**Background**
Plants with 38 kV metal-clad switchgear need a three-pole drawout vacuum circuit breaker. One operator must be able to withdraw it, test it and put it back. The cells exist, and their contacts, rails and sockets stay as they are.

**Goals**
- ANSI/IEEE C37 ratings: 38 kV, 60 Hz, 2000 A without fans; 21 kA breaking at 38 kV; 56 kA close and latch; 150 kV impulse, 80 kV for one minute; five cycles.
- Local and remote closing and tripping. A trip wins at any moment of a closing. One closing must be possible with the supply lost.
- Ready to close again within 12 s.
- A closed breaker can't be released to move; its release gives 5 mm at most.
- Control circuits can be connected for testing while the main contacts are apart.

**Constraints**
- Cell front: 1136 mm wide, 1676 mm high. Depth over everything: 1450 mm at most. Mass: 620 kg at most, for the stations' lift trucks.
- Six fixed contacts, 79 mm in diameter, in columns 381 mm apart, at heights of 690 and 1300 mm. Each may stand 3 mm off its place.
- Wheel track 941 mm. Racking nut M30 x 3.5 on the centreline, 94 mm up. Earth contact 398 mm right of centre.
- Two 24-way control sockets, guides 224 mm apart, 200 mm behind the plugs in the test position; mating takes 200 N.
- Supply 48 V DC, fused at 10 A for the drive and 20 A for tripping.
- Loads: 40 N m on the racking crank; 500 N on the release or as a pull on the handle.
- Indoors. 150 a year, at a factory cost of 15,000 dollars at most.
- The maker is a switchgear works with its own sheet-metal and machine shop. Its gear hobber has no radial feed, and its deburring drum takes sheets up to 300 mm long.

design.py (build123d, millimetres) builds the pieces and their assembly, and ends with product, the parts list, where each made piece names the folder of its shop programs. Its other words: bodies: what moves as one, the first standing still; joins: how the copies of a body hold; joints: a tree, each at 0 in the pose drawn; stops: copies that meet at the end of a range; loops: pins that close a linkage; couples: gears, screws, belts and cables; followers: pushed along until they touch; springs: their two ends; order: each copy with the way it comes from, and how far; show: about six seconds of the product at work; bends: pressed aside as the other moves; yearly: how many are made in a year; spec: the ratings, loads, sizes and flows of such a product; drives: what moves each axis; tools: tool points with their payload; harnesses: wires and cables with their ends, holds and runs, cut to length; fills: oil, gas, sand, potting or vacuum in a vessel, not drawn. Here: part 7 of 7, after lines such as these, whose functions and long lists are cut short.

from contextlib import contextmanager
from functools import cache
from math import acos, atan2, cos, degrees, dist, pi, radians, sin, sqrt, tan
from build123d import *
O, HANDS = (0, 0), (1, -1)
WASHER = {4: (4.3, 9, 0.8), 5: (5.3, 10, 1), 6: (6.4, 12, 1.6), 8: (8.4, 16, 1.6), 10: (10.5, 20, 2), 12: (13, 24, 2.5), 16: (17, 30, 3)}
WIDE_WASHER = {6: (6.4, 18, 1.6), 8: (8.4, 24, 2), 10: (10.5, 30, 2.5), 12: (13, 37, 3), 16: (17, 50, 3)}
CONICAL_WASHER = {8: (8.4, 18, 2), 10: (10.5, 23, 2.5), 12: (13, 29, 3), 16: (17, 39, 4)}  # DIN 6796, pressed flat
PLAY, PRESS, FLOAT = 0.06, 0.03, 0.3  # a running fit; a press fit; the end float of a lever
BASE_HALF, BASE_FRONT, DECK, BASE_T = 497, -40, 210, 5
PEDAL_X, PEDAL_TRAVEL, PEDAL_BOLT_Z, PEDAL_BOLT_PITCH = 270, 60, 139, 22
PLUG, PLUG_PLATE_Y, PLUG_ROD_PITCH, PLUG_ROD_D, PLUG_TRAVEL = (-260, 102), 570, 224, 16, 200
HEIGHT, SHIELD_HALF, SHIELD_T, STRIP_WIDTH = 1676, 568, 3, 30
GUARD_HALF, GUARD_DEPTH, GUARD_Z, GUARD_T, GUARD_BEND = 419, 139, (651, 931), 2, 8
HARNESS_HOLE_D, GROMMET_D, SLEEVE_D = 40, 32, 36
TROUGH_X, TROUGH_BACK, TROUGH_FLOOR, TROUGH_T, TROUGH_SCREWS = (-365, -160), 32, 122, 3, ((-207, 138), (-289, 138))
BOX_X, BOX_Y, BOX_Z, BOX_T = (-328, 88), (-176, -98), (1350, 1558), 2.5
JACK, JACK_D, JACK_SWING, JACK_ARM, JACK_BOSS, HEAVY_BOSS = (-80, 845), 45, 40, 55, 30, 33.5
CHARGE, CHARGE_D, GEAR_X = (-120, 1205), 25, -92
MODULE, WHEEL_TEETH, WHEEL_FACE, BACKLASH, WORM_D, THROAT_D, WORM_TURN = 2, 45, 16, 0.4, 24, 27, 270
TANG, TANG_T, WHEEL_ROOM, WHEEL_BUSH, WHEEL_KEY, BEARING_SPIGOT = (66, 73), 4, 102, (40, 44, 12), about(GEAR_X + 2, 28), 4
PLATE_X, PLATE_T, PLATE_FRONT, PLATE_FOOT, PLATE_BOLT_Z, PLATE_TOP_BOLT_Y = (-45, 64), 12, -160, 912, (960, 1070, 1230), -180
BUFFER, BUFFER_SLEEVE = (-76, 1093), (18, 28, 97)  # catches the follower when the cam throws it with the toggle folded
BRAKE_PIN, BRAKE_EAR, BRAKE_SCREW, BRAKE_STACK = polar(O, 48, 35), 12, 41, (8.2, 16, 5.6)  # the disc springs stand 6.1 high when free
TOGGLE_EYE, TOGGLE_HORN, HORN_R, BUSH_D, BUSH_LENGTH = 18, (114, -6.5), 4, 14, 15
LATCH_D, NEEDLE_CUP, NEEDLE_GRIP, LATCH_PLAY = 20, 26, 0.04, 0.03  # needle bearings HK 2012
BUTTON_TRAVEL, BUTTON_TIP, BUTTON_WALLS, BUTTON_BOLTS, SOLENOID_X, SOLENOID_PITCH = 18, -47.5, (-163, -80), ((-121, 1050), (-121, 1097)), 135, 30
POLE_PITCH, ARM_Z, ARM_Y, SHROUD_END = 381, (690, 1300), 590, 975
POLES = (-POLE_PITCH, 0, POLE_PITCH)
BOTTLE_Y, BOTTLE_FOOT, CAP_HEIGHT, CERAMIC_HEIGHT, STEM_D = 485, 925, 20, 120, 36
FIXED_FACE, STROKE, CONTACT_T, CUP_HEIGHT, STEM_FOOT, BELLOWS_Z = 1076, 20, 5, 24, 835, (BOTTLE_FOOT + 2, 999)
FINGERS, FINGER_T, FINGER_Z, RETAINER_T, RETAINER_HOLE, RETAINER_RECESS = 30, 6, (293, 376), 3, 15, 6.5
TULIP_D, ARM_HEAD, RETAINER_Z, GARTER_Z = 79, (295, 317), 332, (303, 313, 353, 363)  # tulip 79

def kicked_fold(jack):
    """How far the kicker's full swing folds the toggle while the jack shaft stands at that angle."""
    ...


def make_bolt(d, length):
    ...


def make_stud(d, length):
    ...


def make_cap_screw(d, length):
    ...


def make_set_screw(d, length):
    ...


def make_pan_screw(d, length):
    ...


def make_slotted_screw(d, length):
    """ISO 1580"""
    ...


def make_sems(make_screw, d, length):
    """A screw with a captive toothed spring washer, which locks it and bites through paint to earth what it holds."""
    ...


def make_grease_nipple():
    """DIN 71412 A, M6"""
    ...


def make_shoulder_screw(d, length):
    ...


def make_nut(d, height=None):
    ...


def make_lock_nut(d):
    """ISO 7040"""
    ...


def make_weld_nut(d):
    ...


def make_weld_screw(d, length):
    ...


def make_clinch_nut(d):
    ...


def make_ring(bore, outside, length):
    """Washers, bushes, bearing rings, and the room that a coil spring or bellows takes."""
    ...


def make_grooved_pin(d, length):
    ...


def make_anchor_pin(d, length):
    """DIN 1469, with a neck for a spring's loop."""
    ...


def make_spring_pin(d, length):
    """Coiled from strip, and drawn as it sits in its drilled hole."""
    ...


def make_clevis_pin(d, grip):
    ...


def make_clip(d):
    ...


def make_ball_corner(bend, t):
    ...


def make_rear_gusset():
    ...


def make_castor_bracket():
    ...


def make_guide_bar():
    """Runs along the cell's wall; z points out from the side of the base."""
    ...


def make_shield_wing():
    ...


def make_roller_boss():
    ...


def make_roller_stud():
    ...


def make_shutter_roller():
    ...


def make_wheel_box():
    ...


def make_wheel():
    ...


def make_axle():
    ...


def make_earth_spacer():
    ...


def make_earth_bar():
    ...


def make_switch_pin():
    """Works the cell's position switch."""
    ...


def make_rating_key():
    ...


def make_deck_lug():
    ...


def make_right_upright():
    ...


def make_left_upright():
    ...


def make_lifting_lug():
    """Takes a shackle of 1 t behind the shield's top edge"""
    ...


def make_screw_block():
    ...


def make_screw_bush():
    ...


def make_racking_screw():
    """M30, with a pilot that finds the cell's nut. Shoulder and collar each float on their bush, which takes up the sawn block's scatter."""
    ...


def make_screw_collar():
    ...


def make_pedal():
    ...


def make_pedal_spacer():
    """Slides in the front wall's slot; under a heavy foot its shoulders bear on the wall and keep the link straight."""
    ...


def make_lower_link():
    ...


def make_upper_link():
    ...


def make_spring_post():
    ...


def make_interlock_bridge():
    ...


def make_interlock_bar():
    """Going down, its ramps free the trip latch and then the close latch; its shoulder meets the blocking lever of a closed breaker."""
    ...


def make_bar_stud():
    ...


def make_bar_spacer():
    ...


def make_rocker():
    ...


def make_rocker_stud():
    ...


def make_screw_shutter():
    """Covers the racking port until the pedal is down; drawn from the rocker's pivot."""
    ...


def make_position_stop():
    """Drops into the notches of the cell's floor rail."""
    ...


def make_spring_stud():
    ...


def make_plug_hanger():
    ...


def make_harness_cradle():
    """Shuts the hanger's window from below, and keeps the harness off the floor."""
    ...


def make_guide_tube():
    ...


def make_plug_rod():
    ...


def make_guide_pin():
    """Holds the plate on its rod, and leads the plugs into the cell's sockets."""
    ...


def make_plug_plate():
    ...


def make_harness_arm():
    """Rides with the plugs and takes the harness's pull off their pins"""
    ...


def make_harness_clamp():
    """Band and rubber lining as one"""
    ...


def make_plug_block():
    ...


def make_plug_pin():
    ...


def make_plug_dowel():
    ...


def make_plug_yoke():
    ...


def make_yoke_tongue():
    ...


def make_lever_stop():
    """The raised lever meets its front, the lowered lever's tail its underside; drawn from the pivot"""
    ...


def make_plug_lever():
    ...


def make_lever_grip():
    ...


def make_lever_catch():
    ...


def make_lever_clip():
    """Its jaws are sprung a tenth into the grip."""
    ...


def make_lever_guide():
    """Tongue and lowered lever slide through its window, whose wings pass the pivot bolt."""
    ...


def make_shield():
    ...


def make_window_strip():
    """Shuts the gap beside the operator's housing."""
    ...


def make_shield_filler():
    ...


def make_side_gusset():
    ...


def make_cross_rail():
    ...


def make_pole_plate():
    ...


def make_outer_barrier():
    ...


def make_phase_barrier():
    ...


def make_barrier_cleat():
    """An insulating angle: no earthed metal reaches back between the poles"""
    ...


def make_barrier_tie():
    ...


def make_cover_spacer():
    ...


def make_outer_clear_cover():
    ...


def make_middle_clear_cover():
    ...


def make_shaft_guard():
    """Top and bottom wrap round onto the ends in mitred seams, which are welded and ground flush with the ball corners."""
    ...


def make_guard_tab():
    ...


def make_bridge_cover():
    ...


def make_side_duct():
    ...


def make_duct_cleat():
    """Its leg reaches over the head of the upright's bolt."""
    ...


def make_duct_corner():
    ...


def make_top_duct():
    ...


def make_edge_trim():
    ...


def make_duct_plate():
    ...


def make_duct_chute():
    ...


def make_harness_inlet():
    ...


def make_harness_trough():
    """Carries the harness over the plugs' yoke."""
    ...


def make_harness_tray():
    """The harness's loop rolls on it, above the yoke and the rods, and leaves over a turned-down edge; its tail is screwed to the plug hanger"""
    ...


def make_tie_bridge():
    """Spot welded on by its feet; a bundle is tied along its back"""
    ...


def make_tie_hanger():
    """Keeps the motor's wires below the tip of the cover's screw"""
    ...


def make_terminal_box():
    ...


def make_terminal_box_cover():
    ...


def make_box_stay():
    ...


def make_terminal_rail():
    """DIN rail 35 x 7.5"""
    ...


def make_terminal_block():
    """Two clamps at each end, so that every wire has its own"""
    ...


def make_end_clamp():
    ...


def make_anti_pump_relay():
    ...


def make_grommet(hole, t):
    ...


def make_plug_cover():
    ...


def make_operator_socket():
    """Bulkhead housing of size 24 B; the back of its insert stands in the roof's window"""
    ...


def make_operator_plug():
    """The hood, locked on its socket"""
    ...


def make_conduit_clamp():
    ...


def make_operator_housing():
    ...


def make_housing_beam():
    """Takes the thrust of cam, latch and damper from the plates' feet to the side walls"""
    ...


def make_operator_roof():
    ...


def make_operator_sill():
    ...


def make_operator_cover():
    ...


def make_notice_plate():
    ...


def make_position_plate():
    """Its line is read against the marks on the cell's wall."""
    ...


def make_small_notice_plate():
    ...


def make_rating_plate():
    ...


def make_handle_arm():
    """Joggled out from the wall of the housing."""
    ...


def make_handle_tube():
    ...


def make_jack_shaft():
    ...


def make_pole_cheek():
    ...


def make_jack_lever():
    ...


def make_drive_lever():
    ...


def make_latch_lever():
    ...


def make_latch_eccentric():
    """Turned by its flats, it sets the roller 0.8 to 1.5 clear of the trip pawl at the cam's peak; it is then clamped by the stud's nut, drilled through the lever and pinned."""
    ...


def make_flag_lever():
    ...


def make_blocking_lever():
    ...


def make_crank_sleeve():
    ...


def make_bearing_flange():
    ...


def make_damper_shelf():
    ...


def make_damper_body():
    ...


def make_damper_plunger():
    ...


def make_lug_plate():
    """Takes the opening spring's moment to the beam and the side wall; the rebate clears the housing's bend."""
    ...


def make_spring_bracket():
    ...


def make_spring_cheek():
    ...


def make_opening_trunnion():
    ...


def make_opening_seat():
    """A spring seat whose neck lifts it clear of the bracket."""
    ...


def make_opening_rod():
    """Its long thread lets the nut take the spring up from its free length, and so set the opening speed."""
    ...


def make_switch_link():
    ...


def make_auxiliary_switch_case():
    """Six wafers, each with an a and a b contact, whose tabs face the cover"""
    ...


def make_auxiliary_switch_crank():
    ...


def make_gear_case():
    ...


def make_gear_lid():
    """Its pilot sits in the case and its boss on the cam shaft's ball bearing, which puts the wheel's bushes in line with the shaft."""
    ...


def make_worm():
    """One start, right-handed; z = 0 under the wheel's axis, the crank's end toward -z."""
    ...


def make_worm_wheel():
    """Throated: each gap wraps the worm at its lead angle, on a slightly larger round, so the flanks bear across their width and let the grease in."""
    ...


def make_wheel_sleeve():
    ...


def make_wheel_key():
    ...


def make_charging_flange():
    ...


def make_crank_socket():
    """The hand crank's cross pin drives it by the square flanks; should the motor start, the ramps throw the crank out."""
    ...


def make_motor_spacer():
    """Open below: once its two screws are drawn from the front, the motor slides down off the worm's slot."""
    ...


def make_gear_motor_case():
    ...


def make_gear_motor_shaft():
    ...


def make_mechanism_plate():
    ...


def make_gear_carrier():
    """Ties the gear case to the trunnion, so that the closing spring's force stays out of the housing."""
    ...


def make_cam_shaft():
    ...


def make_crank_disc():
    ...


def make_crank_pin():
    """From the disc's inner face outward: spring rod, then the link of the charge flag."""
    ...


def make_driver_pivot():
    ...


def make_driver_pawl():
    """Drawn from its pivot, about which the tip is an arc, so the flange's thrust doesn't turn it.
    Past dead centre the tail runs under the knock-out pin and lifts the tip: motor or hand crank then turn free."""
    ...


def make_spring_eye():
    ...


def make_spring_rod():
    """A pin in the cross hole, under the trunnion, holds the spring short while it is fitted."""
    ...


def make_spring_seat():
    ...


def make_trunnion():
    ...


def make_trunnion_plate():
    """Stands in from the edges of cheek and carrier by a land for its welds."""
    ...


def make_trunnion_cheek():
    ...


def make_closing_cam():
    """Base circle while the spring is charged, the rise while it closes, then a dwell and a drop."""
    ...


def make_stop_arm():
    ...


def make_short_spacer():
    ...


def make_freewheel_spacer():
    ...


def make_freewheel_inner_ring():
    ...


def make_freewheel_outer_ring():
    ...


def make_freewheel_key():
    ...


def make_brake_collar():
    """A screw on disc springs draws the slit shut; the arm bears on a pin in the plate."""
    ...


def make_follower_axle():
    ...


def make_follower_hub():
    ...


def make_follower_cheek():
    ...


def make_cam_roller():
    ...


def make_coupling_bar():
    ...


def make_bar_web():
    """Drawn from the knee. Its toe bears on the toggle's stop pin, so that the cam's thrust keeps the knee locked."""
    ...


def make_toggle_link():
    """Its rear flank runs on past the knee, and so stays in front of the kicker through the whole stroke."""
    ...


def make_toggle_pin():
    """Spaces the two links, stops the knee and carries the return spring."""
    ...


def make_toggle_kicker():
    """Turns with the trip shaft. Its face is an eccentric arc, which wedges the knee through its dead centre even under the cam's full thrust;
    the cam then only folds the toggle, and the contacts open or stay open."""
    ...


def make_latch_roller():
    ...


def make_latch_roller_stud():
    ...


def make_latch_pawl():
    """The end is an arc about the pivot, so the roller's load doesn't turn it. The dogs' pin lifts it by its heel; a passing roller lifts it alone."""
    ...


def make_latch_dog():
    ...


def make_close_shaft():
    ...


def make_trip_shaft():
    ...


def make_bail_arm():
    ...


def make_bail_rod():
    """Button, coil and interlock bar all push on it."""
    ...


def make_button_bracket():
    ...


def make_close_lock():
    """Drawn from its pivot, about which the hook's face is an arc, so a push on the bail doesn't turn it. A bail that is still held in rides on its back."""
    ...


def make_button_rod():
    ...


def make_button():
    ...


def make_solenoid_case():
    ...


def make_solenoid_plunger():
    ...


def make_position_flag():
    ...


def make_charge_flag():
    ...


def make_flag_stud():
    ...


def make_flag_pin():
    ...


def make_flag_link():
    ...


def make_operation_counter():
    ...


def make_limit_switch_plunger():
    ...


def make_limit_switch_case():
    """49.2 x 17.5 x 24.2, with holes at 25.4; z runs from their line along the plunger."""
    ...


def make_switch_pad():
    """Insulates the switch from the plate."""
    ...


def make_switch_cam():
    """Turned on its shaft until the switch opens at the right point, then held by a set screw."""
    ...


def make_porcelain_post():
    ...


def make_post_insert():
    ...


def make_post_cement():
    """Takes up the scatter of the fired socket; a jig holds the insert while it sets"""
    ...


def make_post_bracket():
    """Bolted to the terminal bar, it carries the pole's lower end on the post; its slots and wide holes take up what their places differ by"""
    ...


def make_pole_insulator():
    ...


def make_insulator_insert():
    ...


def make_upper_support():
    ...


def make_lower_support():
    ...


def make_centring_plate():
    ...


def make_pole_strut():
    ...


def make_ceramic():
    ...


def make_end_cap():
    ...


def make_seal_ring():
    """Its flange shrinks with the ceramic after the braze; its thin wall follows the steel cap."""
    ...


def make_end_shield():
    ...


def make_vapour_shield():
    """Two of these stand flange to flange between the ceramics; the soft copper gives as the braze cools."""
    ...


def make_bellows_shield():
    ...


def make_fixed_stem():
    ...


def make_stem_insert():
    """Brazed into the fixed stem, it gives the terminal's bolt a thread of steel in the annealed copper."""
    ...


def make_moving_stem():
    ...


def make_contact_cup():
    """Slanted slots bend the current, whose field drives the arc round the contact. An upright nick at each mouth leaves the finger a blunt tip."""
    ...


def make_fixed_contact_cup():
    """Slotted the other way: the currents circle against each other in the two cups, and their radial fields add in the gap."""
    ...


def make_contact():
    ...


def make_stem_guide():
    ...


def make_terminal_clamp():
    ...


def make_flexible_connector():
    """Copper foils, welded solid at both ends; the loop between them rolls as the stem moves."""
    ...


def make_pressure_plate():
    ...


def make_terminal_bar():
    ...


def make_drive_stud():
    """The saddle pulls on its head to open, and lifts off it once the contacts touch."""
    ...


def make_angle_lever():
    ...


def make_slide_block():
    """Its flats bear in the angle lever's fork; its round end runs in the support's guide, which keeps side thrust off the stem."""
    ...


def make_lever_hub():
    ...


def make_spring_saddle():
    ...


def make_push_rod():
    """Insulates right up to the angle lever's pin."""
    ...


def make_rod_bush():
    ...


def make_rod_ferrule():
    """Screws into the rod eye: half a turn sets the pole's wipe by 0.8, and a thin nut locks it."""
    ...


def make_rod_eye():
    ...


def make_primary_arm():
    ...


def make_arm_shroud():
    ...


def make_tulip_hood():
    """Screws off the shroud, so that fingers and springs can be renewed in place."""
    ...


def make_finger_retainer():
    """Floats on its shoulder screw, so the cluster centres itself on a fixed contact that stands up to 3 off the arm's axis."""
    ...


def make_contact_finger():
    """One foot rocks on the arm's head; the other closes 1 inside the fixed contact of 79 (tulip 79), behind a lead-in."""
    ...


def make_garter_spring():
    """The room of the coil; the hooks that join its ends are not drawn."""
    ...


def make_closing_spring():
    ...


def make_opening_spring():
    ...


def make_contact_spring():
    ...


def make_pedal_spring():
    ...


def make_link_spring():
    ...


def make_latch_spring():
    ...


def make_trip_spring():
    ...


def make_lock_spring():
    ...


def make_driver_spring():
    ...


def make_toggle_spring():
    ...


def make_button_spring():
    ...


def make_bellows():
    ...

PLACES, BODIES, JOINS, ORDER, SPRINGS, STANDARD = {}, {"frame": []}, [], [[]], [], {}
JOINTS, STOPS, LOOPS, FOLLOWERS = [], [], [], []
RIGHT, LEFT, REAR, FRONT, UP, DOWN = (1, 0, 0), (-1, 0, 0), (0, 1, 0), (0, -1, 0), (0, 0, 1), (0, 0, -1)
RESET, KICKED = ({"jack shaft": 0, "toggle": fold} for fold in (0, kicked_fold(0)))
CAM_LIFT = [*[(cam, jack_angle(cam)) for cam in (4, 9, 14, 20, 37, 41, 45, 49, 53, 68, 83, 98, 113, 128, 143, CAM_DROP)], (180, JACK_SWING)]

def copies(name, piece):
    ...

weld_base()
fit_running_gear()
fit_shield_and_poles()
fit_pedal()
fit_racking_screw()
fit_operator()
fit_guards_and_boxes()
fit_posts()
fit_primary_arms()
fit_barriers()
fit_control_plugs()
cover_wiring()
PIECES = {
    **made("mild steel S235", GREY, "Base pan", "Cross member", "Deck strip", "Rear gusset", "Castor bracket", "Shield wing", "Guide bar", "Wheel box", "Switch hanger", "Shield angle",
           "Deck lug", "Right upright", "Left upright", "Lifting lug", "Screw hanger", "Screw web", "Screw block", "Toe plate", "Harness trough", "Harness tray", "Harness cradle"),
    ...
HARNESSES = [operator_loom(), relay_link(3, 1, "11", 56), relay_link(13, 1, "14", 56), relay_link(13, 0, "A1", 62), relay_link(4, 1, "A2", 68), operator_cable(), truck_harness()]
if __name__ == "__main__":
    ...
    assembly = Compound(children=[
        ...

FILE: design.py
        *copies("Screw block", make_screw_block()),  # Screw block
        *copies("Ball corner", make_ball_corner(2 * BASE_T, BASE_T)),  # Ball corner
        *copies("Roller boss", make_roller_boss()),  # Roller boss
        *copies("Rear gusset", make_rear_gusset()),  # Rear gusset
        *copies("Castor bracket", make_castor_bracket()),  # Castor bracket
        *copies("Shield wing", make_shield_wing()),  # Shield wing
        *copies("Deck lug", make_deck_lug()),  # Deck lug
        *copies("Right upright", make_right_upright()),  # Right upright
        *copies("Lifting lug", make_lifting_lug()),  # Lifting lug
        *copies("Left upright", make_left_upright()),  # Left upright
        *copies("Wheel box", make_wheel_box()),  # Wheel box
        *copies("Wheel", make_wheel()),  # Wheel
        *copies("Axle", make_axle()),  # Axle
        *copies("Roller stud", make_roller_stud()),  # Roller stud
        *copies("Shutter roller", make_shutter_roller()),  # Shutter roller
        *copies("Guide bar", make_guide_bar()),  # Guide bar
        *copies("Earth spacer", make_earth_spacer()),  # Earth spacer
        *copies("Earth bar", make_earth_bar()),  # Earth bar
        *copies("Switch pin", make_switch_pin()),  # Switch pin
        *copies("Rating key", make_rating_key()),  # Rating key
        *copies("Shield", make_shield()),  # Shield
        *copies("Spring post", make_spring_post()),  # Spring post
        *copies("Window strip", make_window_strip()),  # Window strip
        *copies("Barrier cleat", make_barrier_cleat()),  # Barrier cleat
        *copies("Cross rail", make_cross_rail()),  # Cross rail
        *copies("Pole plate", make_pole_plate()),  # Pole plate
        *copies("Insulator insert", make_insulator_insert()),  # Insulator insert
        *copies("Pole insulator", make_pole_insulator()),  # Pole insulator
        *copies("Lower support", make_lower_support()),  # Lower support
        *copies("Centring plate", make_centring_plate()),  # Centring plate
        *copies("End cap", make_end_cap()),  # End cap
        *copies("Seal ring", make_seal_ring()),  # Seal ring
        *copies("End shield", make_end_shield()),  # End shield
        *copies("Bellows", make_bellows()),  # Bellows
        *copies("Bellows shield", make_bellows_shield()),  # Bellows shield
        *copies("Moving stem", make_moving_stem()),  # Moving stem
        *copies("Contact cup", make_contact_cup()),  # Contact cup
        *copies("Contact", make_contact()),  # Contact
        *copies("Ceramic", make_ceramic()),  # Ceramic
        *copies("Vapour shield", make_vapour_shield()),  # Vapour shield
        *copies("Fixed stem", make_fixed_stem()),  # Fixed stem
        *copies("Stem insert", make_stem_insert()),  # Stem insert
        *copies("Fixed contact cup", make_fixed_contact_cup()),  # Fixed contact cup
        *copies("Stem guide", make_stem_guide()),  # Stem guide
        *copies("Upper support", make_upper_support()),  # Upper support
        *copies("Terminal clamp", make_terminal_clamp()),  # Terminal clamp
        *copies("Flexible connector", make_flexible_connector()),  # Flexible connector
        *copies("Pressure plate", make_pressure_plate()),  # Pressure plate
        *copies("Terminal bar", make_terminal_bar()),  # Terminal bar
        *copies("Drive stud", make_drive_stud()),  # Drive stud
        *copies("Spring saddle", make_spring_saddle()),  # Spring saddle
        *copies("Contact spring", make_contact_spring()),  # Contact spring
        *copies("Slide block", make_slide_block()),  # Slide block
        *copies("Lever hub", make_lever_hub()),  # Lever hub
        *copies("Angle lever", make_angle_lever()),  # Angle lever
        *copies("Pole strut", make_pole_strut()),  # Pole strut
        *copies("Rocker stud", make_rocker_stud()),  # Rocker stud
        *copies("Spring stud", make_spring_stud()),  # Spring stud
        *copies("Lower link", make_lower_link()),  # Lower link
        *copies("Pedal spacer", make_pedal_spacer()),  # Pedal spacer
        *copies("Rocker", make_rocker()),  # Rocker
        *copies("Screw shutter", make_screw_shutter()),  # Screw shutter
        *copies("Position stop", make_position_stop()),  # Position stop
        *copies("Pedal", make_pedal()),  # Pedal
        *copies("Pedal spring", make_pedal_spring()),  # Pedal spring
        *copies("Screw bush", make_screw_bush()),  # Screw bush
        *copies("Screw collar", make_screw_collar()),  # Screw collar
        *copies("Racking screw", make_racking_screw()),  # Racking screw
        *copies("Operator housing", make_operator_housing()),  # Operator housing
        *copies("Housing beam", make_housing_beam()),  # Housing beam
        *copies("Lug plate", make_lug_plate()),  # Lug plate
        *copies("Operator roof", make_operator_roof()),  # Operator roof
        *copies("Tie bridge", make_tie_bridge()),  # Tie bridge
        *copies("Tie hanger", make_tie_hanger()),  # Tie hanger
        *copies("Flag stud", make_flag_stud()),  # Flag stud
        *copies("Gear case", make_gear_case()),  # Gear case
        *copies("Wheel bush", make_ring(*WHEEL_BUSH)),  # Wheel bush
        *copies("Wheel sleeve", make_wheel_sleeve()),  # Wheel sleeve
        *copies("Sleeve bush", make_ring(CHARGE_D + PLAY, 28, 20)),  # Sleeve bush
        *copies("Wheel key", make_wheel_key()),  # Wheel key
        *copies("Worm wheel", make_worm_wheel()),  # Worm wheel
        *copies("Worm", make_worm()),  # Worm
        *copies("Crank socket", make_crank_socket()),  # Crank socket
        *copies("Gear lid", make_gear_lid()),  # Gear lid
        *copies("Charging flange", make_charging_flange()),  # Charging flange
        *copies("Motor spacer", make_motor_spacer()),  # Motor spacer
        *copies("Gear motor case", make_gear_motor_case()),  # Gear motor case
        *copies("Gear motor shaft", make_gear_motor_shaft()),  # Gear motor shaft
        *copies("Cam shaft", make_cam_shaft()),  # Cam shaft
        *copies("Crank disc", make_crank_disc()),  # Crank disc
        *copies("Crank pin", make_crank_pin()),  # Crank pin
        *copies("Driver pivot", make_driver_pivot()),  # Driver pivot

        *copies("Driver pawl", make_driver_pawl()),  # Driver pawl
        *copies("Driver spring", make_driver_spring()),  # Driver spring
        *copies("Mechanism plate", make_mechanism_plate()),  # Mechanism plate
        *copies("Needle bearing", make_ring(LATCH_D, NEEDLE_CUP, PLATE_T)),  # Needle bearing
        *copies("Close shaft", make_close_shaft()),  # Close shaft
        *copies("Trip shaft", make_trip_shaft()),  # Trip shaft
        *copies("Short spacer", make_short_spacer()),  # Short spacer
        *copies("Stop arm", make_stop_arm()),  # Stop arm
        *copies("Latch roller stud", make_latch_roller_stud()),  # Latch roller stud
        *copies("Latch roller", make_latch_roller()),  # Latch roller
        *copies("Latch dog", make_latch_dog()),  # Latch dog
        *copies("Latch pawl", make_latch_pawl()),  # Latch pawl
        *copies("Latch spring", make_latch_spring()),  # Latch spring
        *copies("Trip spring", make_trip_spring()),  # Trip spring
        *copies("Follower axle", make_follower_axle()),  # Follower axle
        *copies("Follower buffer", make_ring(*BUFFER_SLEEVE)),  # Follower buffer
        *copies("Bar web", make_bar_web()),  # Bar web
        *copies("Toggle bush", make_ring(12, BUSH_D, BUSH_LENGTH)),  # Toggle bush
        *copies("Coupling bar", make_coupling_bar()),  # Coupling bar
        *copies("Toggle pin", make_toggle_pin()),  # Toggle pin
        *copies("Toggle link", make_toggle_link()),  # Toggle link
        *copies("Follower hub", make_follower_hub()),  # Follower hub
        *copies("Follower cheek", make_follower_cheek()),  # Follower cheek
        *copies("Cam roller", make_cam_roller()),  # Cam roller
        *copies("Closing cam", make_closing_cam()),  # Closing cam
        *copies("Toggle kicker", make_toggle_kicker()),  # Toggle kicker
        *copies("Freewheel spacer", make_freewheel_spacer()),  # Freewheel spacer
        *copies("Freewheel key", make_freewheel_key()),  # Freewheel key
        *copies("Freewheel outer ring", make_freewheel_outer_ring()),  # Freewheel outer ring
        *copies("Freewheel inner ring", make_freewheel_inner_ring()),  # Freewheel inner ring
        *copies("Brake collar", make_brake_collar()),  # Brake collar
        *copies("Brake springs", make_ring(*BRAKE_STACK)),  # Brake springs
        *copies("Toggle spring", make_toggle_spring()),  # Toggle spring
        *copies("Button bracket", make_button_bracket()),  # Button bracket
        *copies("Close lock", make_close_lock()),  # Close lock
        *copies("Lock spring", make_lock_spring()),  # Lock spring
        *copies("Bail rod", make_bail_rod()),  # Bail rod
        *copies("Bail arm", make_bail_arm()),  # Bail arm
        *copies("Switch cam", make_switch_cam()),  # Switch cam
        *copies("Close solenoid case", make_solenoid_case()),  # Close solenoid case
        *copies("Close solenoid plunger", make_solenoid_plunger()),  # Close solenoid plunger
        *copies("Button rod", make_button_rod()),  # Button rod
        *copies("Button spring", make_button_spring()),  # Button spring
        *copies("Close button", make_button()),  # Close button
        *copies("Trip solenoid case", make_solenoid_case()),  # Trip solenoid case
        *copies("Trip solenoid plunger", make_solenoid_plunger()),  # Trip solenoid plunger
        *copies("Trip button", make_button()),  # Trip button
        *copies("Switch pad", make_switch_pad()),  # Switch pad
        *copies("Limit switch case", make_limit_switch_case()),  # Limit switch case
        *copies("Limit switch plunger", make_limit_switch_plunger()),  # Limit switch plunger
        *copies("Gear carrier", make_gear_carrier()),  # Gear carrier
        *copies("Damper shelf", make_damper_shelf()),  # Damper shelf
        *copies("Trunnion plate", make_trunnion_plate()),  # Trunnion plate
        *copies("Trunnion cheek", make_trunnion_cheek()),  # Trunnion cheek
        *copies("Trunnion", make_trunnion()),  # Trunnion
        *copies("Spring seat", make_spring_seat()),  # Spring seat
        *copies("Closing spring", make_closing_spring()),  # Closing spring
        *copies("Spring eye", make_spring_eye()),  # Spring eye
        *copies("Eye bush", make_ring(16, 18, 20)),  # Eye bush
        *copies("Spring rod", make_spring_rod()),  # Spring rod
        *copies("Bar spacer", make_bar_spacer()),  # Bar spacer
        *copies("Interlock bar", make_interlock_bar()),  # Interlock bar
        *copies("Bar stud", make_bar_stud()),  # Bar stud
        *copies("Flag link", make_flag_link()),  # Flag link
        *copies("Charge flag", make_charge_flag()),  # Charge flag
        *copies("Flag pin", make_flag_pin()),  # Flag pin
        *copies("Position flag", make_position_flag()),  # Position flag
        *copies("Jack shaft", make_jack_shaft()),  # Jack shaft
        *copies("Flag lever", make_flag_lever()),  # Flag lever
        *copies("Jack lever", make_jack_lever()),  # Jack lever
        *copies("Pole cheek", make_pole_cheek()),  # Pole cheek
        *copies("Latch lever", make_latch_lever()),  # Latch lever
        *copies("Drive lever", make_drive_lever()),  # Drive lever
        *copies("Blocking lever", make_blocking_lever()),  # Blocking lever
        *copies("Latch eccentric", make_latch_eccentric()),  # Latch eccentric
        *copies("Bearing flange", make_bearing_flange()),  # Bearing flange
        *copies("Crank sleeve", make_crank_sleeve()),  # Crank sleeve
        *copies("Damper body", make_damper_body()),  # Damper body
        *copies("Damper plunger", make_damper_plunger()),  # Damper plunger
        *copies("Spring bracket", make_spring_bracket()),  # Spring bracket
        *copies("Spring cheek", make_spring_cheek()),  # Spring cheek
        *copies("Opening trunnion", make_opening_trunnion()),  # Opening trunnion
        *copies("Opening rod", make_opening_rod()),  # Opening rod
        *copies("Opening spring", make_opening_spring()),  # Opening spring
        *copies("Opening seat", make_opening_seat()),  # Opening seat
        *copies("Rod eye", make_rod_eye()),  # Rod eye
        *copies("Auxiliary switch case", make_auxiliary_switch_case()),  # Auxiliary switch case
        *copies("Auxiliary switch crank", make_auxiliary_switch_crank()),  # Auxiliary switch crank
        *copies("Switch link", make_switch_link()),  # Switch link
        *copies("Push rod", make_push_rod()),  # Push rod
        *copies("Rod bush", make_rod_bush()),  # Rod bush
        *copies("Rod ferrule", make_rod_ferrule()),  # Rod ferrule
        *copies("Upper link", make_upper_link()),  # Upper link
        *copies("Interlock bridge", make_interlock_bridge()),  # Interlock bridge
        *copies("Link spring", make_link_spring()),  # Link spring
        *copies("Shaft guard", make_shaft_guard()),  # Shaft guard
        *copies("Guard corner", make_ball_corner(GUARD_BEND, GUARD_T)),  # Guard corner
        *copies("Guard tab", make_guard_tab()),  # Guard tab
        *copies("Operator sill", make_operator_sill()),  # Operator sill
        *copies("Operation counter", make_operation_counter()),  # Operation counter
        *copies("Bridge cover", make_bridge_cover()),  # Bridge cover
        *copies("Shield filler", make_shield_filler()),  # Shield filler
        *copies("Harness grommet", make_grommet(HARNESS_HOLE_D, BASE_T)),  # Harness grommet
        *copies("Harness trough", make_harness_trough()),  # Harness trough
        *copies("Harness tray", make_harness_tray()),  # Harness tray
        *copies("Trough grommet", make_grommet(HARNESS_HOLE_D, TROUGH_T)),  # Trough grommet
        *copies("Harness arm", make_harness_arm()),  # Harness arm
        *copies("Harness clamp", make_harness_clamp()),  # Harness clamp
        *copies("Duct cleat", make_duct_cleat()),  # Duct cleat
        *copies("Side duct", make_side_duct()),  # Side duct
        *copies("Duct corner", make_duct_corner()),  # Duct corner
        *copies("Top duct", make_top_duct()),  # Top duct
        *copies("Harness inlet", make_harness_inlet()),  # Harness inlet
        *copies("Duct chute", make_duct_chute()),  # Duct chute
        *copies("Duct plate", make_duct_plate()),  # Duct plate
        *copies("Edge trim", make_edge_trim()),  # Edge trim
        *copies("Lever catch", make_lever_catch()),  # Lever catch
        *copies("Lever clip", make_lever_clip()),  # Lever clip
        *copies("Operator socket", make_operator_socket()),  # Operator socket
        *copies("Operator plug", make_operator_plug()),  # Operator plug
        *copies("Plug cover", make_plug_cover()),  # Plug cover
        *copies("Conduit clamp", make_conduit_clamp()),  # Conduit clamp
        *copies("Small notice plate", make_small_notice_plate()),  # Small notice plate
        *copies("Box stay", make_box_stay()),  # Box stay
        *copies("Terminal box", make_terminal_box()),  # Terminal box
        *copies("Grommet", make_grommet(GROMMET_D, BOX_T)),  # Grommet
        *copies("Terminal rail", make_terminal_rail()),  # Terminal rail
        *copies("Terminal block", make_terminal_block()),  # Terminal block
        *copies("Earth terminal", make_terminal_block()),  # Earth terminal
        *copies("Anti-pump relay", make_anti_pump_relay()),  # Anti-pump relay
        *copies("End clamp", make_end_clamp()),  # End clamp
        *copies("Terminal box cover", make_terminal_box_cover()),  # Terminal box cover
        *copies("Operator cover", make_operator_cover()),  # Operator cover
        *copies("Notice plate", make_notice_plate()),  # Notice plate
        *copies("Position plate", make_position_plate()),  # Position plate
        *copies("Rating plate", make_rating_plate()),  # Rating plate
        *copies("Handle tube", make_handle_tube()),  # Handle tube
        *copies("Handle arm", make_handle_arm()),  # Handle arm
        *copies("Porcelain post", make_porcelain_post()),  # Porcelain post
        *copies("Post insert", make_post_insert()),  # Post insert
        *copies("Post cement", make_post_cement()),  # Post cement
        *copies("Post bracket", make_post_bracket()),  # Post bracket
        *copies("Primary arm", make_primary_arm()),  # Primary arm
        *copies("Finger retainer", make_finger_retainer()),  # Finger retainer
        *copies("Contact finger", make_contact_finger()),  # Contact finger
        *copies("Garter spring", make_garter_spring()),  # Garter spring
        *copies("Arm shroud", make_arm_shroud()),  # Arm shroud
        *copies("Tulip hood", make_tulip_hood()),  # Tulip hood
        *copies("Phase barrier", make_phase_barrier()),  # Phase barrier
        *copies("Barrier tie", make_barrier_tie()),  # Barrier tie
        *copies("Cover spacer", make_cover_spacer()),  # Cover spacer
        *copies("Outer clear cover", make_outer_clear_cover()),  # Outer clear cover
        *copies("Outer barrier", make_outer_barrier()),  # Outer barrier
        *copies("Side gusset", make_side_gusset()),  # Side gusset
        *copies("Middle clear cover", make_middle_clear_cover()),  # Middle clear cover
        *copies("Plug hanger", make_plug_hanger()),  # Plug hanger
        *copies("Guide tube", make_guide_tube()),  # Guide tube
        *copies("Harness cradle", make_harness_cradle()),  # Harness cradle
        *copies("Lever guide", make_lever_guide()),  # Lever guide
        *copies("Plug yoke", make_plug_yoke()),  # Plug yoke
        *copies("Yoke tongue", make_yoke_tongue()),  # Yoke tongue
        *copies("Lever stop", make_lever_stop()),  # Lever stop
        *copies("Plug plate", make_plug_plate()),  # Plug plate
        *copies("Plug rod", make_plug_rod()),  # Plug rod
        *copies("Guide pin", make_guide_pin()),  # Guide pin
        *copies("Plug block", make_plug_block()),  # Plug block
        *copies("Plug pin", make_plug_pin()),  # Plug pin
        *copies("Plug dowel", make_plug_dowel()),  # Plug dowel
        *copies("Plug lever", make_plug_lever()),  # Plug lever
        *copies("Lever grip", make_lever_grip()),  # Lever grip
        *copies("Anchor pin 6x20", make_anchor_pin(6, 20)),  # Anchor pin 6x20
        *copies("Anchor pin 10x60", make_anchor_pin(10, 60)),  # Anchor pin 10x60
        *copies("Bearing 6005 inner ring", make_ring(25, 32, 12)),  # Bearing 6005 inner ring
        *copies("Bearing 6005 outer ring", make_ring(32.6, 47, 12)),  # Bearing 6005 outer ring
        *copies("Bearing 6007 inner ring", make_ring(35, 43.6, 14)),  # Bearing 6007 inner ring
        *copies("Bearing 6007 outer ring", make_ring(44.2, 62, 14)),  # Bearing 6007 outer ring
        *copies("Bearing 6201 inner ring", make_ring(12, 18.4, 10)),  # Bearing 6201 inner ring
        *copies("Bearing 6201 outer ring", make_ring(19, 32, 10)),  # Bearing 6201 outer ring
        *copies("Bearing 7201 inner ring", make_ring(12, 18.4, 10)),  # Bearing 7201 inner ring
        *copies("Bearing 7201 outer ring", make_ring(19, 32, 10)),  # Bearing 7201 outer ring
        *copies("Bolt M6x12", make_bolt(6, 12)),  # Bolt M6x12
        *copies("Bolt M6x20", make_bolt(6, 20)),  # Bolt M6x20
        *copies("Bolt M8x16", make_bolt(8, 16)),  # Bolt M8x16
        *copies("Bolt M8x20", make_bolt(8, 20)),  # Bolt M8x20
        *copies("Bolt M8x35", make_bolt(8, 35)),  # Bolt M8x35
        *copies("Bolt M10x25", make_bolt(10, 25)),  # Bolt M10x25
        *copies("Bolt M10x30", make_bolt(10, 30)),  # Bolt M10x30
        *copies("Bolt M10x55", make_bolt(10, 55)),  # Bolt M10x55
        *copies("Bolt M12x30", make_bolt(12, 30)),  # Bolt M12x30
        *copies("Bolt M12x60", make_bolt(12, 60)),  # Bolt M12x60
        *copies("Bolt M16x55", make_bolt(16, 55)),  # Bolt M16x55
        *copies("Cap screw M4x10", make_cap_screw(4, 10)),  # Cap screw M4x10
        *copies("Cap screw M4x30", make_cap_screw(4, 30)),  # Cap screw M4x30
        *copies("Cap screw M6x25", make_cap_screw(6, 25)),  # Cap screw M6x25
        *copies("Cap screw M6x45", make_cap_screw(6, 45)),  # Cap screw M6x45
        *copies("Cap screw M6x60", make_cap_screw(6, 60)),  # Cap screw M6x60
        *copies("Cap screw M8x20", make_cap_screw(8, 20)),  # Cap screw M8x20
        *copies("Cap screw M8x25", make_cap_screw(8, 25)),  # Cap screw M8x25
        *copies("Cap screw M8x30", make_cap_screw(8, 30)),  # Cap screw M8x30
        *copies("Clevis pin 12x30", make_clevis_pin(12, 30)),  # Clevis pin 12x30
        *copies("Clevis pin 12x42", make_clevis_pin(12, 42)),  # Clevis pin 12x42
        *copies("Clevis pin 12x56", make_clevis_pin(12, 56)),  # Clevis pin 12x56
        *copies("Clevis pin 12x60", make_clevis_pin(12, 60)),  # Clevis pin 12x60
        *copies("Clevis pin 12x71", make_clevis_pin(12, 71)),  # Clevis pin 12x71
        *copies("Clevis pin 12x111", make_clevis_pin(12, 111)),  # Clevis pin 12x111
        *copies("Clinch nut M3", make_clinch_nut(3)),  # Clinch nut M3
        *copies("Clinch nut M4", make_clinch_nut(4)),  # Clinch nut M4
        *copies("Clinch nut M5", make_clinch_nut(5)),  # Clinch nut M5
        *copies("Clinch nut M6", make_clinch_nut(6)),  # Clinch nut M6
        *copies("Clip for 8", make_clip(8)),  # Clip for 8
        *copies("Clip for 12", make_clip(12)),  # Clip for 12
        *copies("Clip for 16", make_clip(16)),  # Clip for 16
        *copies("Conical washer M8", make_ring(*CONICAL_WASHER[8])),  # Conical washer M8
        *copies("Conical washer M10", make_ring(*CONICAL_WASHER[10])),  # Conical washer M10
        *copies("Conical washer M12", make_ring(*CONICAL_WASHER[12])),  # Conical washer M12
        *copies("Conical washer M16", make_ring(*CONICAL_WASHER[16])),  # Conical washer M16
        *copies("Getter", make_ring(52, 66, 0.8)),  # Getter
        *copies("Grease nipple", make_grease_nipple()),  # Grease nipple
        *copies("Grooved pin 6x12", make_grooved_pin(6, 12)),  # Grooved pin 6x12
        *copies("Grooved pin 8x26", make_grooved_pin(8, 26)),  # Grooved pin 8x26
        *copies("Grooved pin 8x50", make_grooved_pin(8, 50)),  # Grooved pin 8x50
        *copies("Grooved pin 10x28", make_grooved_pin(10, 28)),  # Grooved pin 10x28
        *copies("Grooved pin 10x55", make_grooved_pin(10, 55)),  # Grooved pin 10x55
        *copies("Lock nut M8", make_lock_nut(8)),  # Lock nut M8
        *copies("Lock nut M10", make_lock_nut(10)),  # Lock nut M10
        *copies("Nut M6", make_nut(6)),  # Nut M6
        *copies("Nut M8", make_nut(8)),  # Nut M8
        *copies("Nut M10", make_nut(10)),  # Nut M10
        *copies("Nut M12", make_nut(12)),  # Nut M12
        *copies("Nut M16", make_nut(16)),  # Nut M16
        *copies("Nylon nut M6", make_nut(6)),  # Nylon nut M6
        *copies("Nylon screw M6x20", make_pan_screw(6, 20)),  # Nylon screw M6x20
        *copies("Nylon washer M6", make_ring(*WASHER[6])),  # Nylon washer M6
        *copies("Pan screw M3x6", make_pan_screw(3, 6)),  # Pan screw M3x6
        *copies("Pan screw M4x8", make_pan_screw(4, 8)),  # Pan screw M4x8
        *copies("Pan screw M4x12", make_pan_screw(4, 12)),  # Pan screw M4x12
        *copies("Pan screw M6x16", make_pan_screw(6, 16)),  # Pan screw M6x16
        *copies("Sems bolt M5x12", make_sems(make_bolt, 5, 12)),  # Sems bolt M5x12
        *copies("Sems bolt M6x12", make_sems(make_bolt, 6, 12)),  # Sems bolt M6x12
        *copies("Sems bolt M6x16", make_sems(make_bolt, 6, 16)),  # Sems bolt M6x16
        *copies("Sems bolt M6x20", make_sems(make_bolt, 6, 20)),  # Sems bolt M6x20
        *copies("Sems bolt M8x16", make_sems(make_bolt, 8, 16)),  # Sems bolt M8x16
        *copies("Sems bolt M8x20", make_sems(make_bolt, 8, 20)),  # Sems bolt M8x20
        *copies("Sems bolt M8x25", make_sems(make_bolt, 8, 25)),  # Sems bolt M8x25
        *copies("Sems bolt M8x30", make_sems(make_bolt, 8, 30)),  # Sems bolt M8x30
        *copies("Sems bolt M8x55", make_sems(make_bolt, 8, 55)),  # Sems bolt M8x55
        *copies("Sems bolt M10x20", make_sems(make_bolt, 10, 20)),  # Sems bolt M10x20
        *copies("Sems bolt M10x25", make_sems(make_bolt, 10, 25)),  # Sems bolt M10x25
        *copies("Sems bolt M10x30", make_sems(make_bolt, 10, 30)),  # Sems bolt M10x30
        *copies("Sems bolt M12x25", make_sems(make_bolt, 12, 25)),  # Sems bolt M12x25
        *copies("Sems bolt M16x30", make_sems(make_bolt, 16, 30)),  # Sems bolt M16x30
        *copies("Sems bolt M16x35", make_sems(make_bolt, 16, 35)),  # Sems bolt M16x35
        *copies("Sems bolt M16x40", make_sems(make_bolt, 16, 40)),  # Sems bolt M16x40
        *copies("Sems bolt M16x45", make_sems(make_bolt, 16, 45)),  # Sems bolt M16x45
        *copies("Sems cap screw M5x16", make_sems(make_cap_screw, 5, 16)),  # Sems cap screw M5x16
        *copies("Sems pan screw M5x10", make_sems(make_pan_screw, 5, 10)),  # Sems pan screw M5x10
        *copies("Sems pan screw M6x12", make_sems(make_pan_screw, 6, 12)),  # Sems pan screw M6x12
        *copies("Sems pan screw M6x16", make_sems(make_pan_screw, 6, 16)),  # Sems pan screw M6x16
        *copies("Sems slotted screw M6x12", make_sems(make_slotted_screw, 6, 12)),  # Sems slotted screw M6x12
        *copies("Set screw M6x10", make_set_screw(6, 10)),  # Set screw M6x10
        *copies("Shoulder screw 8x4", make_shoulder_screw(8, 4)),  # Shoulder screw 8x4
        *copies("Shoulder screw 8x6", make_shoulder_screw(8, 6)),  # Shoulder screw 8x6
        *copies("Shoulder screw 10x6", make_shoulder_screw(10, 6)),  # Shoulder screw 10x6
        *copies("Shoulder screw 10x25", make_shoulder_screw(10, 25)),  # Shoulder screw 10x25
        *copies("Shoulder screw 12x10", make_shoulder_screw(12, 10)),  # Shoulder screw 12x10
        *copies("Spring pin 3x8", make_spring_pin(3, 8)),  # Spring pin 3x8
        *copies("Spring pin 3x26", make_spring_pin(3, 26)),  # Spring pin 3x26
        *copies("Spring pin 3x30", make_spring_pin(3, 30)),  # Spring pin 3x30
        *copies("Spring pin 4x14", make_spring_pin(4, 14)),  # Spring pin 4x14
        *copies("Spring pin 4x24", make_spring_pin(4, 24)),  # Spring pin 4x24
        *copies("Spring pin 4x26", make_spring_pin(4, 26)),  # Spring pin 4x26
        *copies("Spring pin 4x28", make_spring_pin(4, 28)),  # Spring pin 4x28
        *copies("Spring pin 5x20", make_spring_pin(5, 20)),  # Spring pin 5x20
        *copies("Spring pin 5x24", make_spring_pin(5, 24)),  # Spring pin 5x24
        *copies("Spring pin 5x28", make_spring_pin(5, 28)),  # Spring pin 5x28
        *copies("Spring pin 6x28", make_spring_pin(6, 28)),  # Spring pin 6x28
        *copies("Spring pin 6x40", make_spring_pin(6, 40)),  # Spring pin 6x40
        *copies("Spring pin 8x36", make_spring_pin(8, 36)),  # Spring pin 8x36
        *copies("Spring pin 8x50", make_spring_pin(8, 50)),  # Spring pin 8x50
        *copies("Spring pin 10x28", make_spring_pin(10, 28)),  # Spring pin 10x28
        *copies("Spring pin 10x45", make_spring_pin(10, 45)),  # Spring pin 10x45
        *copies("Stop bolt", make_bolt(10, 45)),  # Stop bolt
        *copies("Stud M10x20", make_stud(10, 20)),  # Stud M10x20
        *copies("Thin nut M12", make_nut(12, 6)),  # Thin nut M12
        *copies("Thin nut M16", make_nut(16, 8)),  # Thin nut M16
        *copies("Thin nut M20", make_nut(20, 10)),  # Thin nut M20
        *copies("Washer M8", make_ring(*WASHER[8])),  # Washer M8
        *copies("Washer M10", make_ring(*WASHER[10])),  # Washer M10
        *copies("Washer M12", make_ring(*WASHER[12])),  # Washer M12
        *copies("Wave washer M4", make_ring(4.3, 9, 0.5)),  # Wave washer M4
        *copies("Wave washer M10", make_ring(10.5, 20, 0.5)),  # Wave washer M10
        *copies("Weld nut M8", make_weld_nut(8)),  # Weld nut M8
        *copies("Weld nut M10", make_weld_nut(10)),  # Weld nut M10
        *copies("Weld nut M12", make_weld_nut(12)),  # Weld nut M12
        *copies("Weld screw M8x35", make_weld_screw(8, 35)),  # Weld screw M8x35
        *copies("Wide washer M6", make_ring(*WIDE_WASHER[6])),  # Wide washer M6
        *copies("Wide washer M8", make_ring(*WIDE_WASHER[8])),  # Wide washer M8
        *copies("Wide washer M10", make_ring(*WIDE_WASHER[10])),  # Wide washer M10
        *copies("Wide washer M16", make_ring(*WIDE_WASHER[16])),  # Wide washer M16
    ])

product = {
    "name": "38 kV drawout vacuum circuit breaker",
    "yearly": 150,
    "pieces": PIECES,
    "bodies": BODIES,
    "joins": JOINS,
    "joints": JOINTS,
    "stops": STOPS,
    "loops": LOOPS,
    "followers": FOLLOWERS,
    "springs": SPRINGS,
    "bends": [["Lever clip-1", "Lever grip-1"]],
    "couples": [{"follows": "worm", "drive": "charge", "ratio": -WHEEL_TEETH, "between": ["Worm-1", "Worm wheel-1"]}],
    "drives": [{"joint": "charge", "by": ["Gear motor case-1", "Gear motor shaft-1"], "rated": 110, "peak": 200, "speed": 20, "brake": True},
               {"joint": "close coil", "by": ["Close solenoid case-1", "Close solenoid plunger-1"], "rated": 40, "peak": 80, "speed": 900},
               {"joint": "trip coil", "by": ["Trip solenoid case-1", "Trip solenoid plunger-1"], "rated": 120, "peak": 250, "speed": 1800}],
    "tools": [{"on": f"Contact-{2 * k + 1}", "at": (x, BOTTLE_Y, FIXED_FACE - STROKE), "payload_kg": 0} for k, x in enumerate(POLES)],
    "harnesses": HARNESSES,
    "order": ORDER[0],
    "show": [{"move": {**RESET, "charge": 180, "closing stroke": 0}, "seconds": 1.2, "steady": True},
             {"move": {**RESET, "close button": BUTTON_TRAVEL, "close coil": BUTTON_TRAVEL}, "seconds": 0.3},
             *[{"move": {"charge": 180, "closing stroke": cam, "jack shaft": jack, "toggle": 0}, "seconds": (cam - before) / 200, "steady": True} for (before, _), (cam, jack) in zip((O, *CAM_LIFT), CAM_LIFT)],
             {"move": {"close button": 0, "close coil": 0, "jack shaft": JACK_SWING, "toggle": 0}, "seconds": 0.4},
             {"move": {"trip button": BUTTON_TRAVEL, "trip coil": BUTTON_TRAVEL, "jack shaft": JACK_SWING, "toggle": kicked_fold(JACK_SWING)}, "seconds": 0.3},
             {"move": KICKED, "seconds": 0.4},
             {"move": {**RESET, "trip button": 0, "trip coil": 0}, "seconds": 0.2},
             {"move": {**KICKED, "pedal": PEDAL_TRAVEL / 2, "plug lever": 45}, "seconds": 0.5, "steady": True},
             {"move": {**KICKED, "pedal": PEDAL_TRAVEL, "plug lever": 90}, "seconds": 0.5, "steady": True},
             {"move": {**KICKED, "racking screw": 720, "plug carriage": PLUG_TRAVEL}, "seconds": 1.2},
             {"move": {**KICKED, "pedal": PEDAL_TRAVEL / 2, "plug carriage": 0}, "seconds": 0.8},
             {"move": {**RESET, "pedal": 0, "plug lever": 0}, "seconds": 0.6}],
    "fills": [{"in": f"Ceramic-{2 * k + 1}", "of": "vacuum", "litres": 3.3} for k in range(len(POLES))],
    "spec": {"size": [2 * SHIELD_HALF, None, HEIGHT], "grams": 554000,
             "volts": 38000, "amps": 2000, "hz": 60, "ka": 21, "bil_kv": 150, "watts_lost": 480, "cooling": "AN", "ip": "IP00",
             "work": [{"drive": "jack shaft", "by": "spring", "out": "contact B", "travel": STROKE, "newtons": 3300}],
             "loads": [{"joint": "racking screw", "newton_metres": 40}, {"joint": "pedal", "newtons": 500}, {"on": "Handle tube-1", "newtons": 500, "way": FRONT}],
             "mates": [*[[f"Contact finger-{FINGERS * k + 1}", f"tulip {TULIP_D}"] for k in range(len(POLES) * len(ARM_Z))], ["Terminal rail-1", "DIN rail"], ["Terminal block-1", "DIN foot"]],
             "swap": {"pull": FRONT, "grip": "Handle tube-1", "release": "pedal", "live": False, "tools": True}},
}
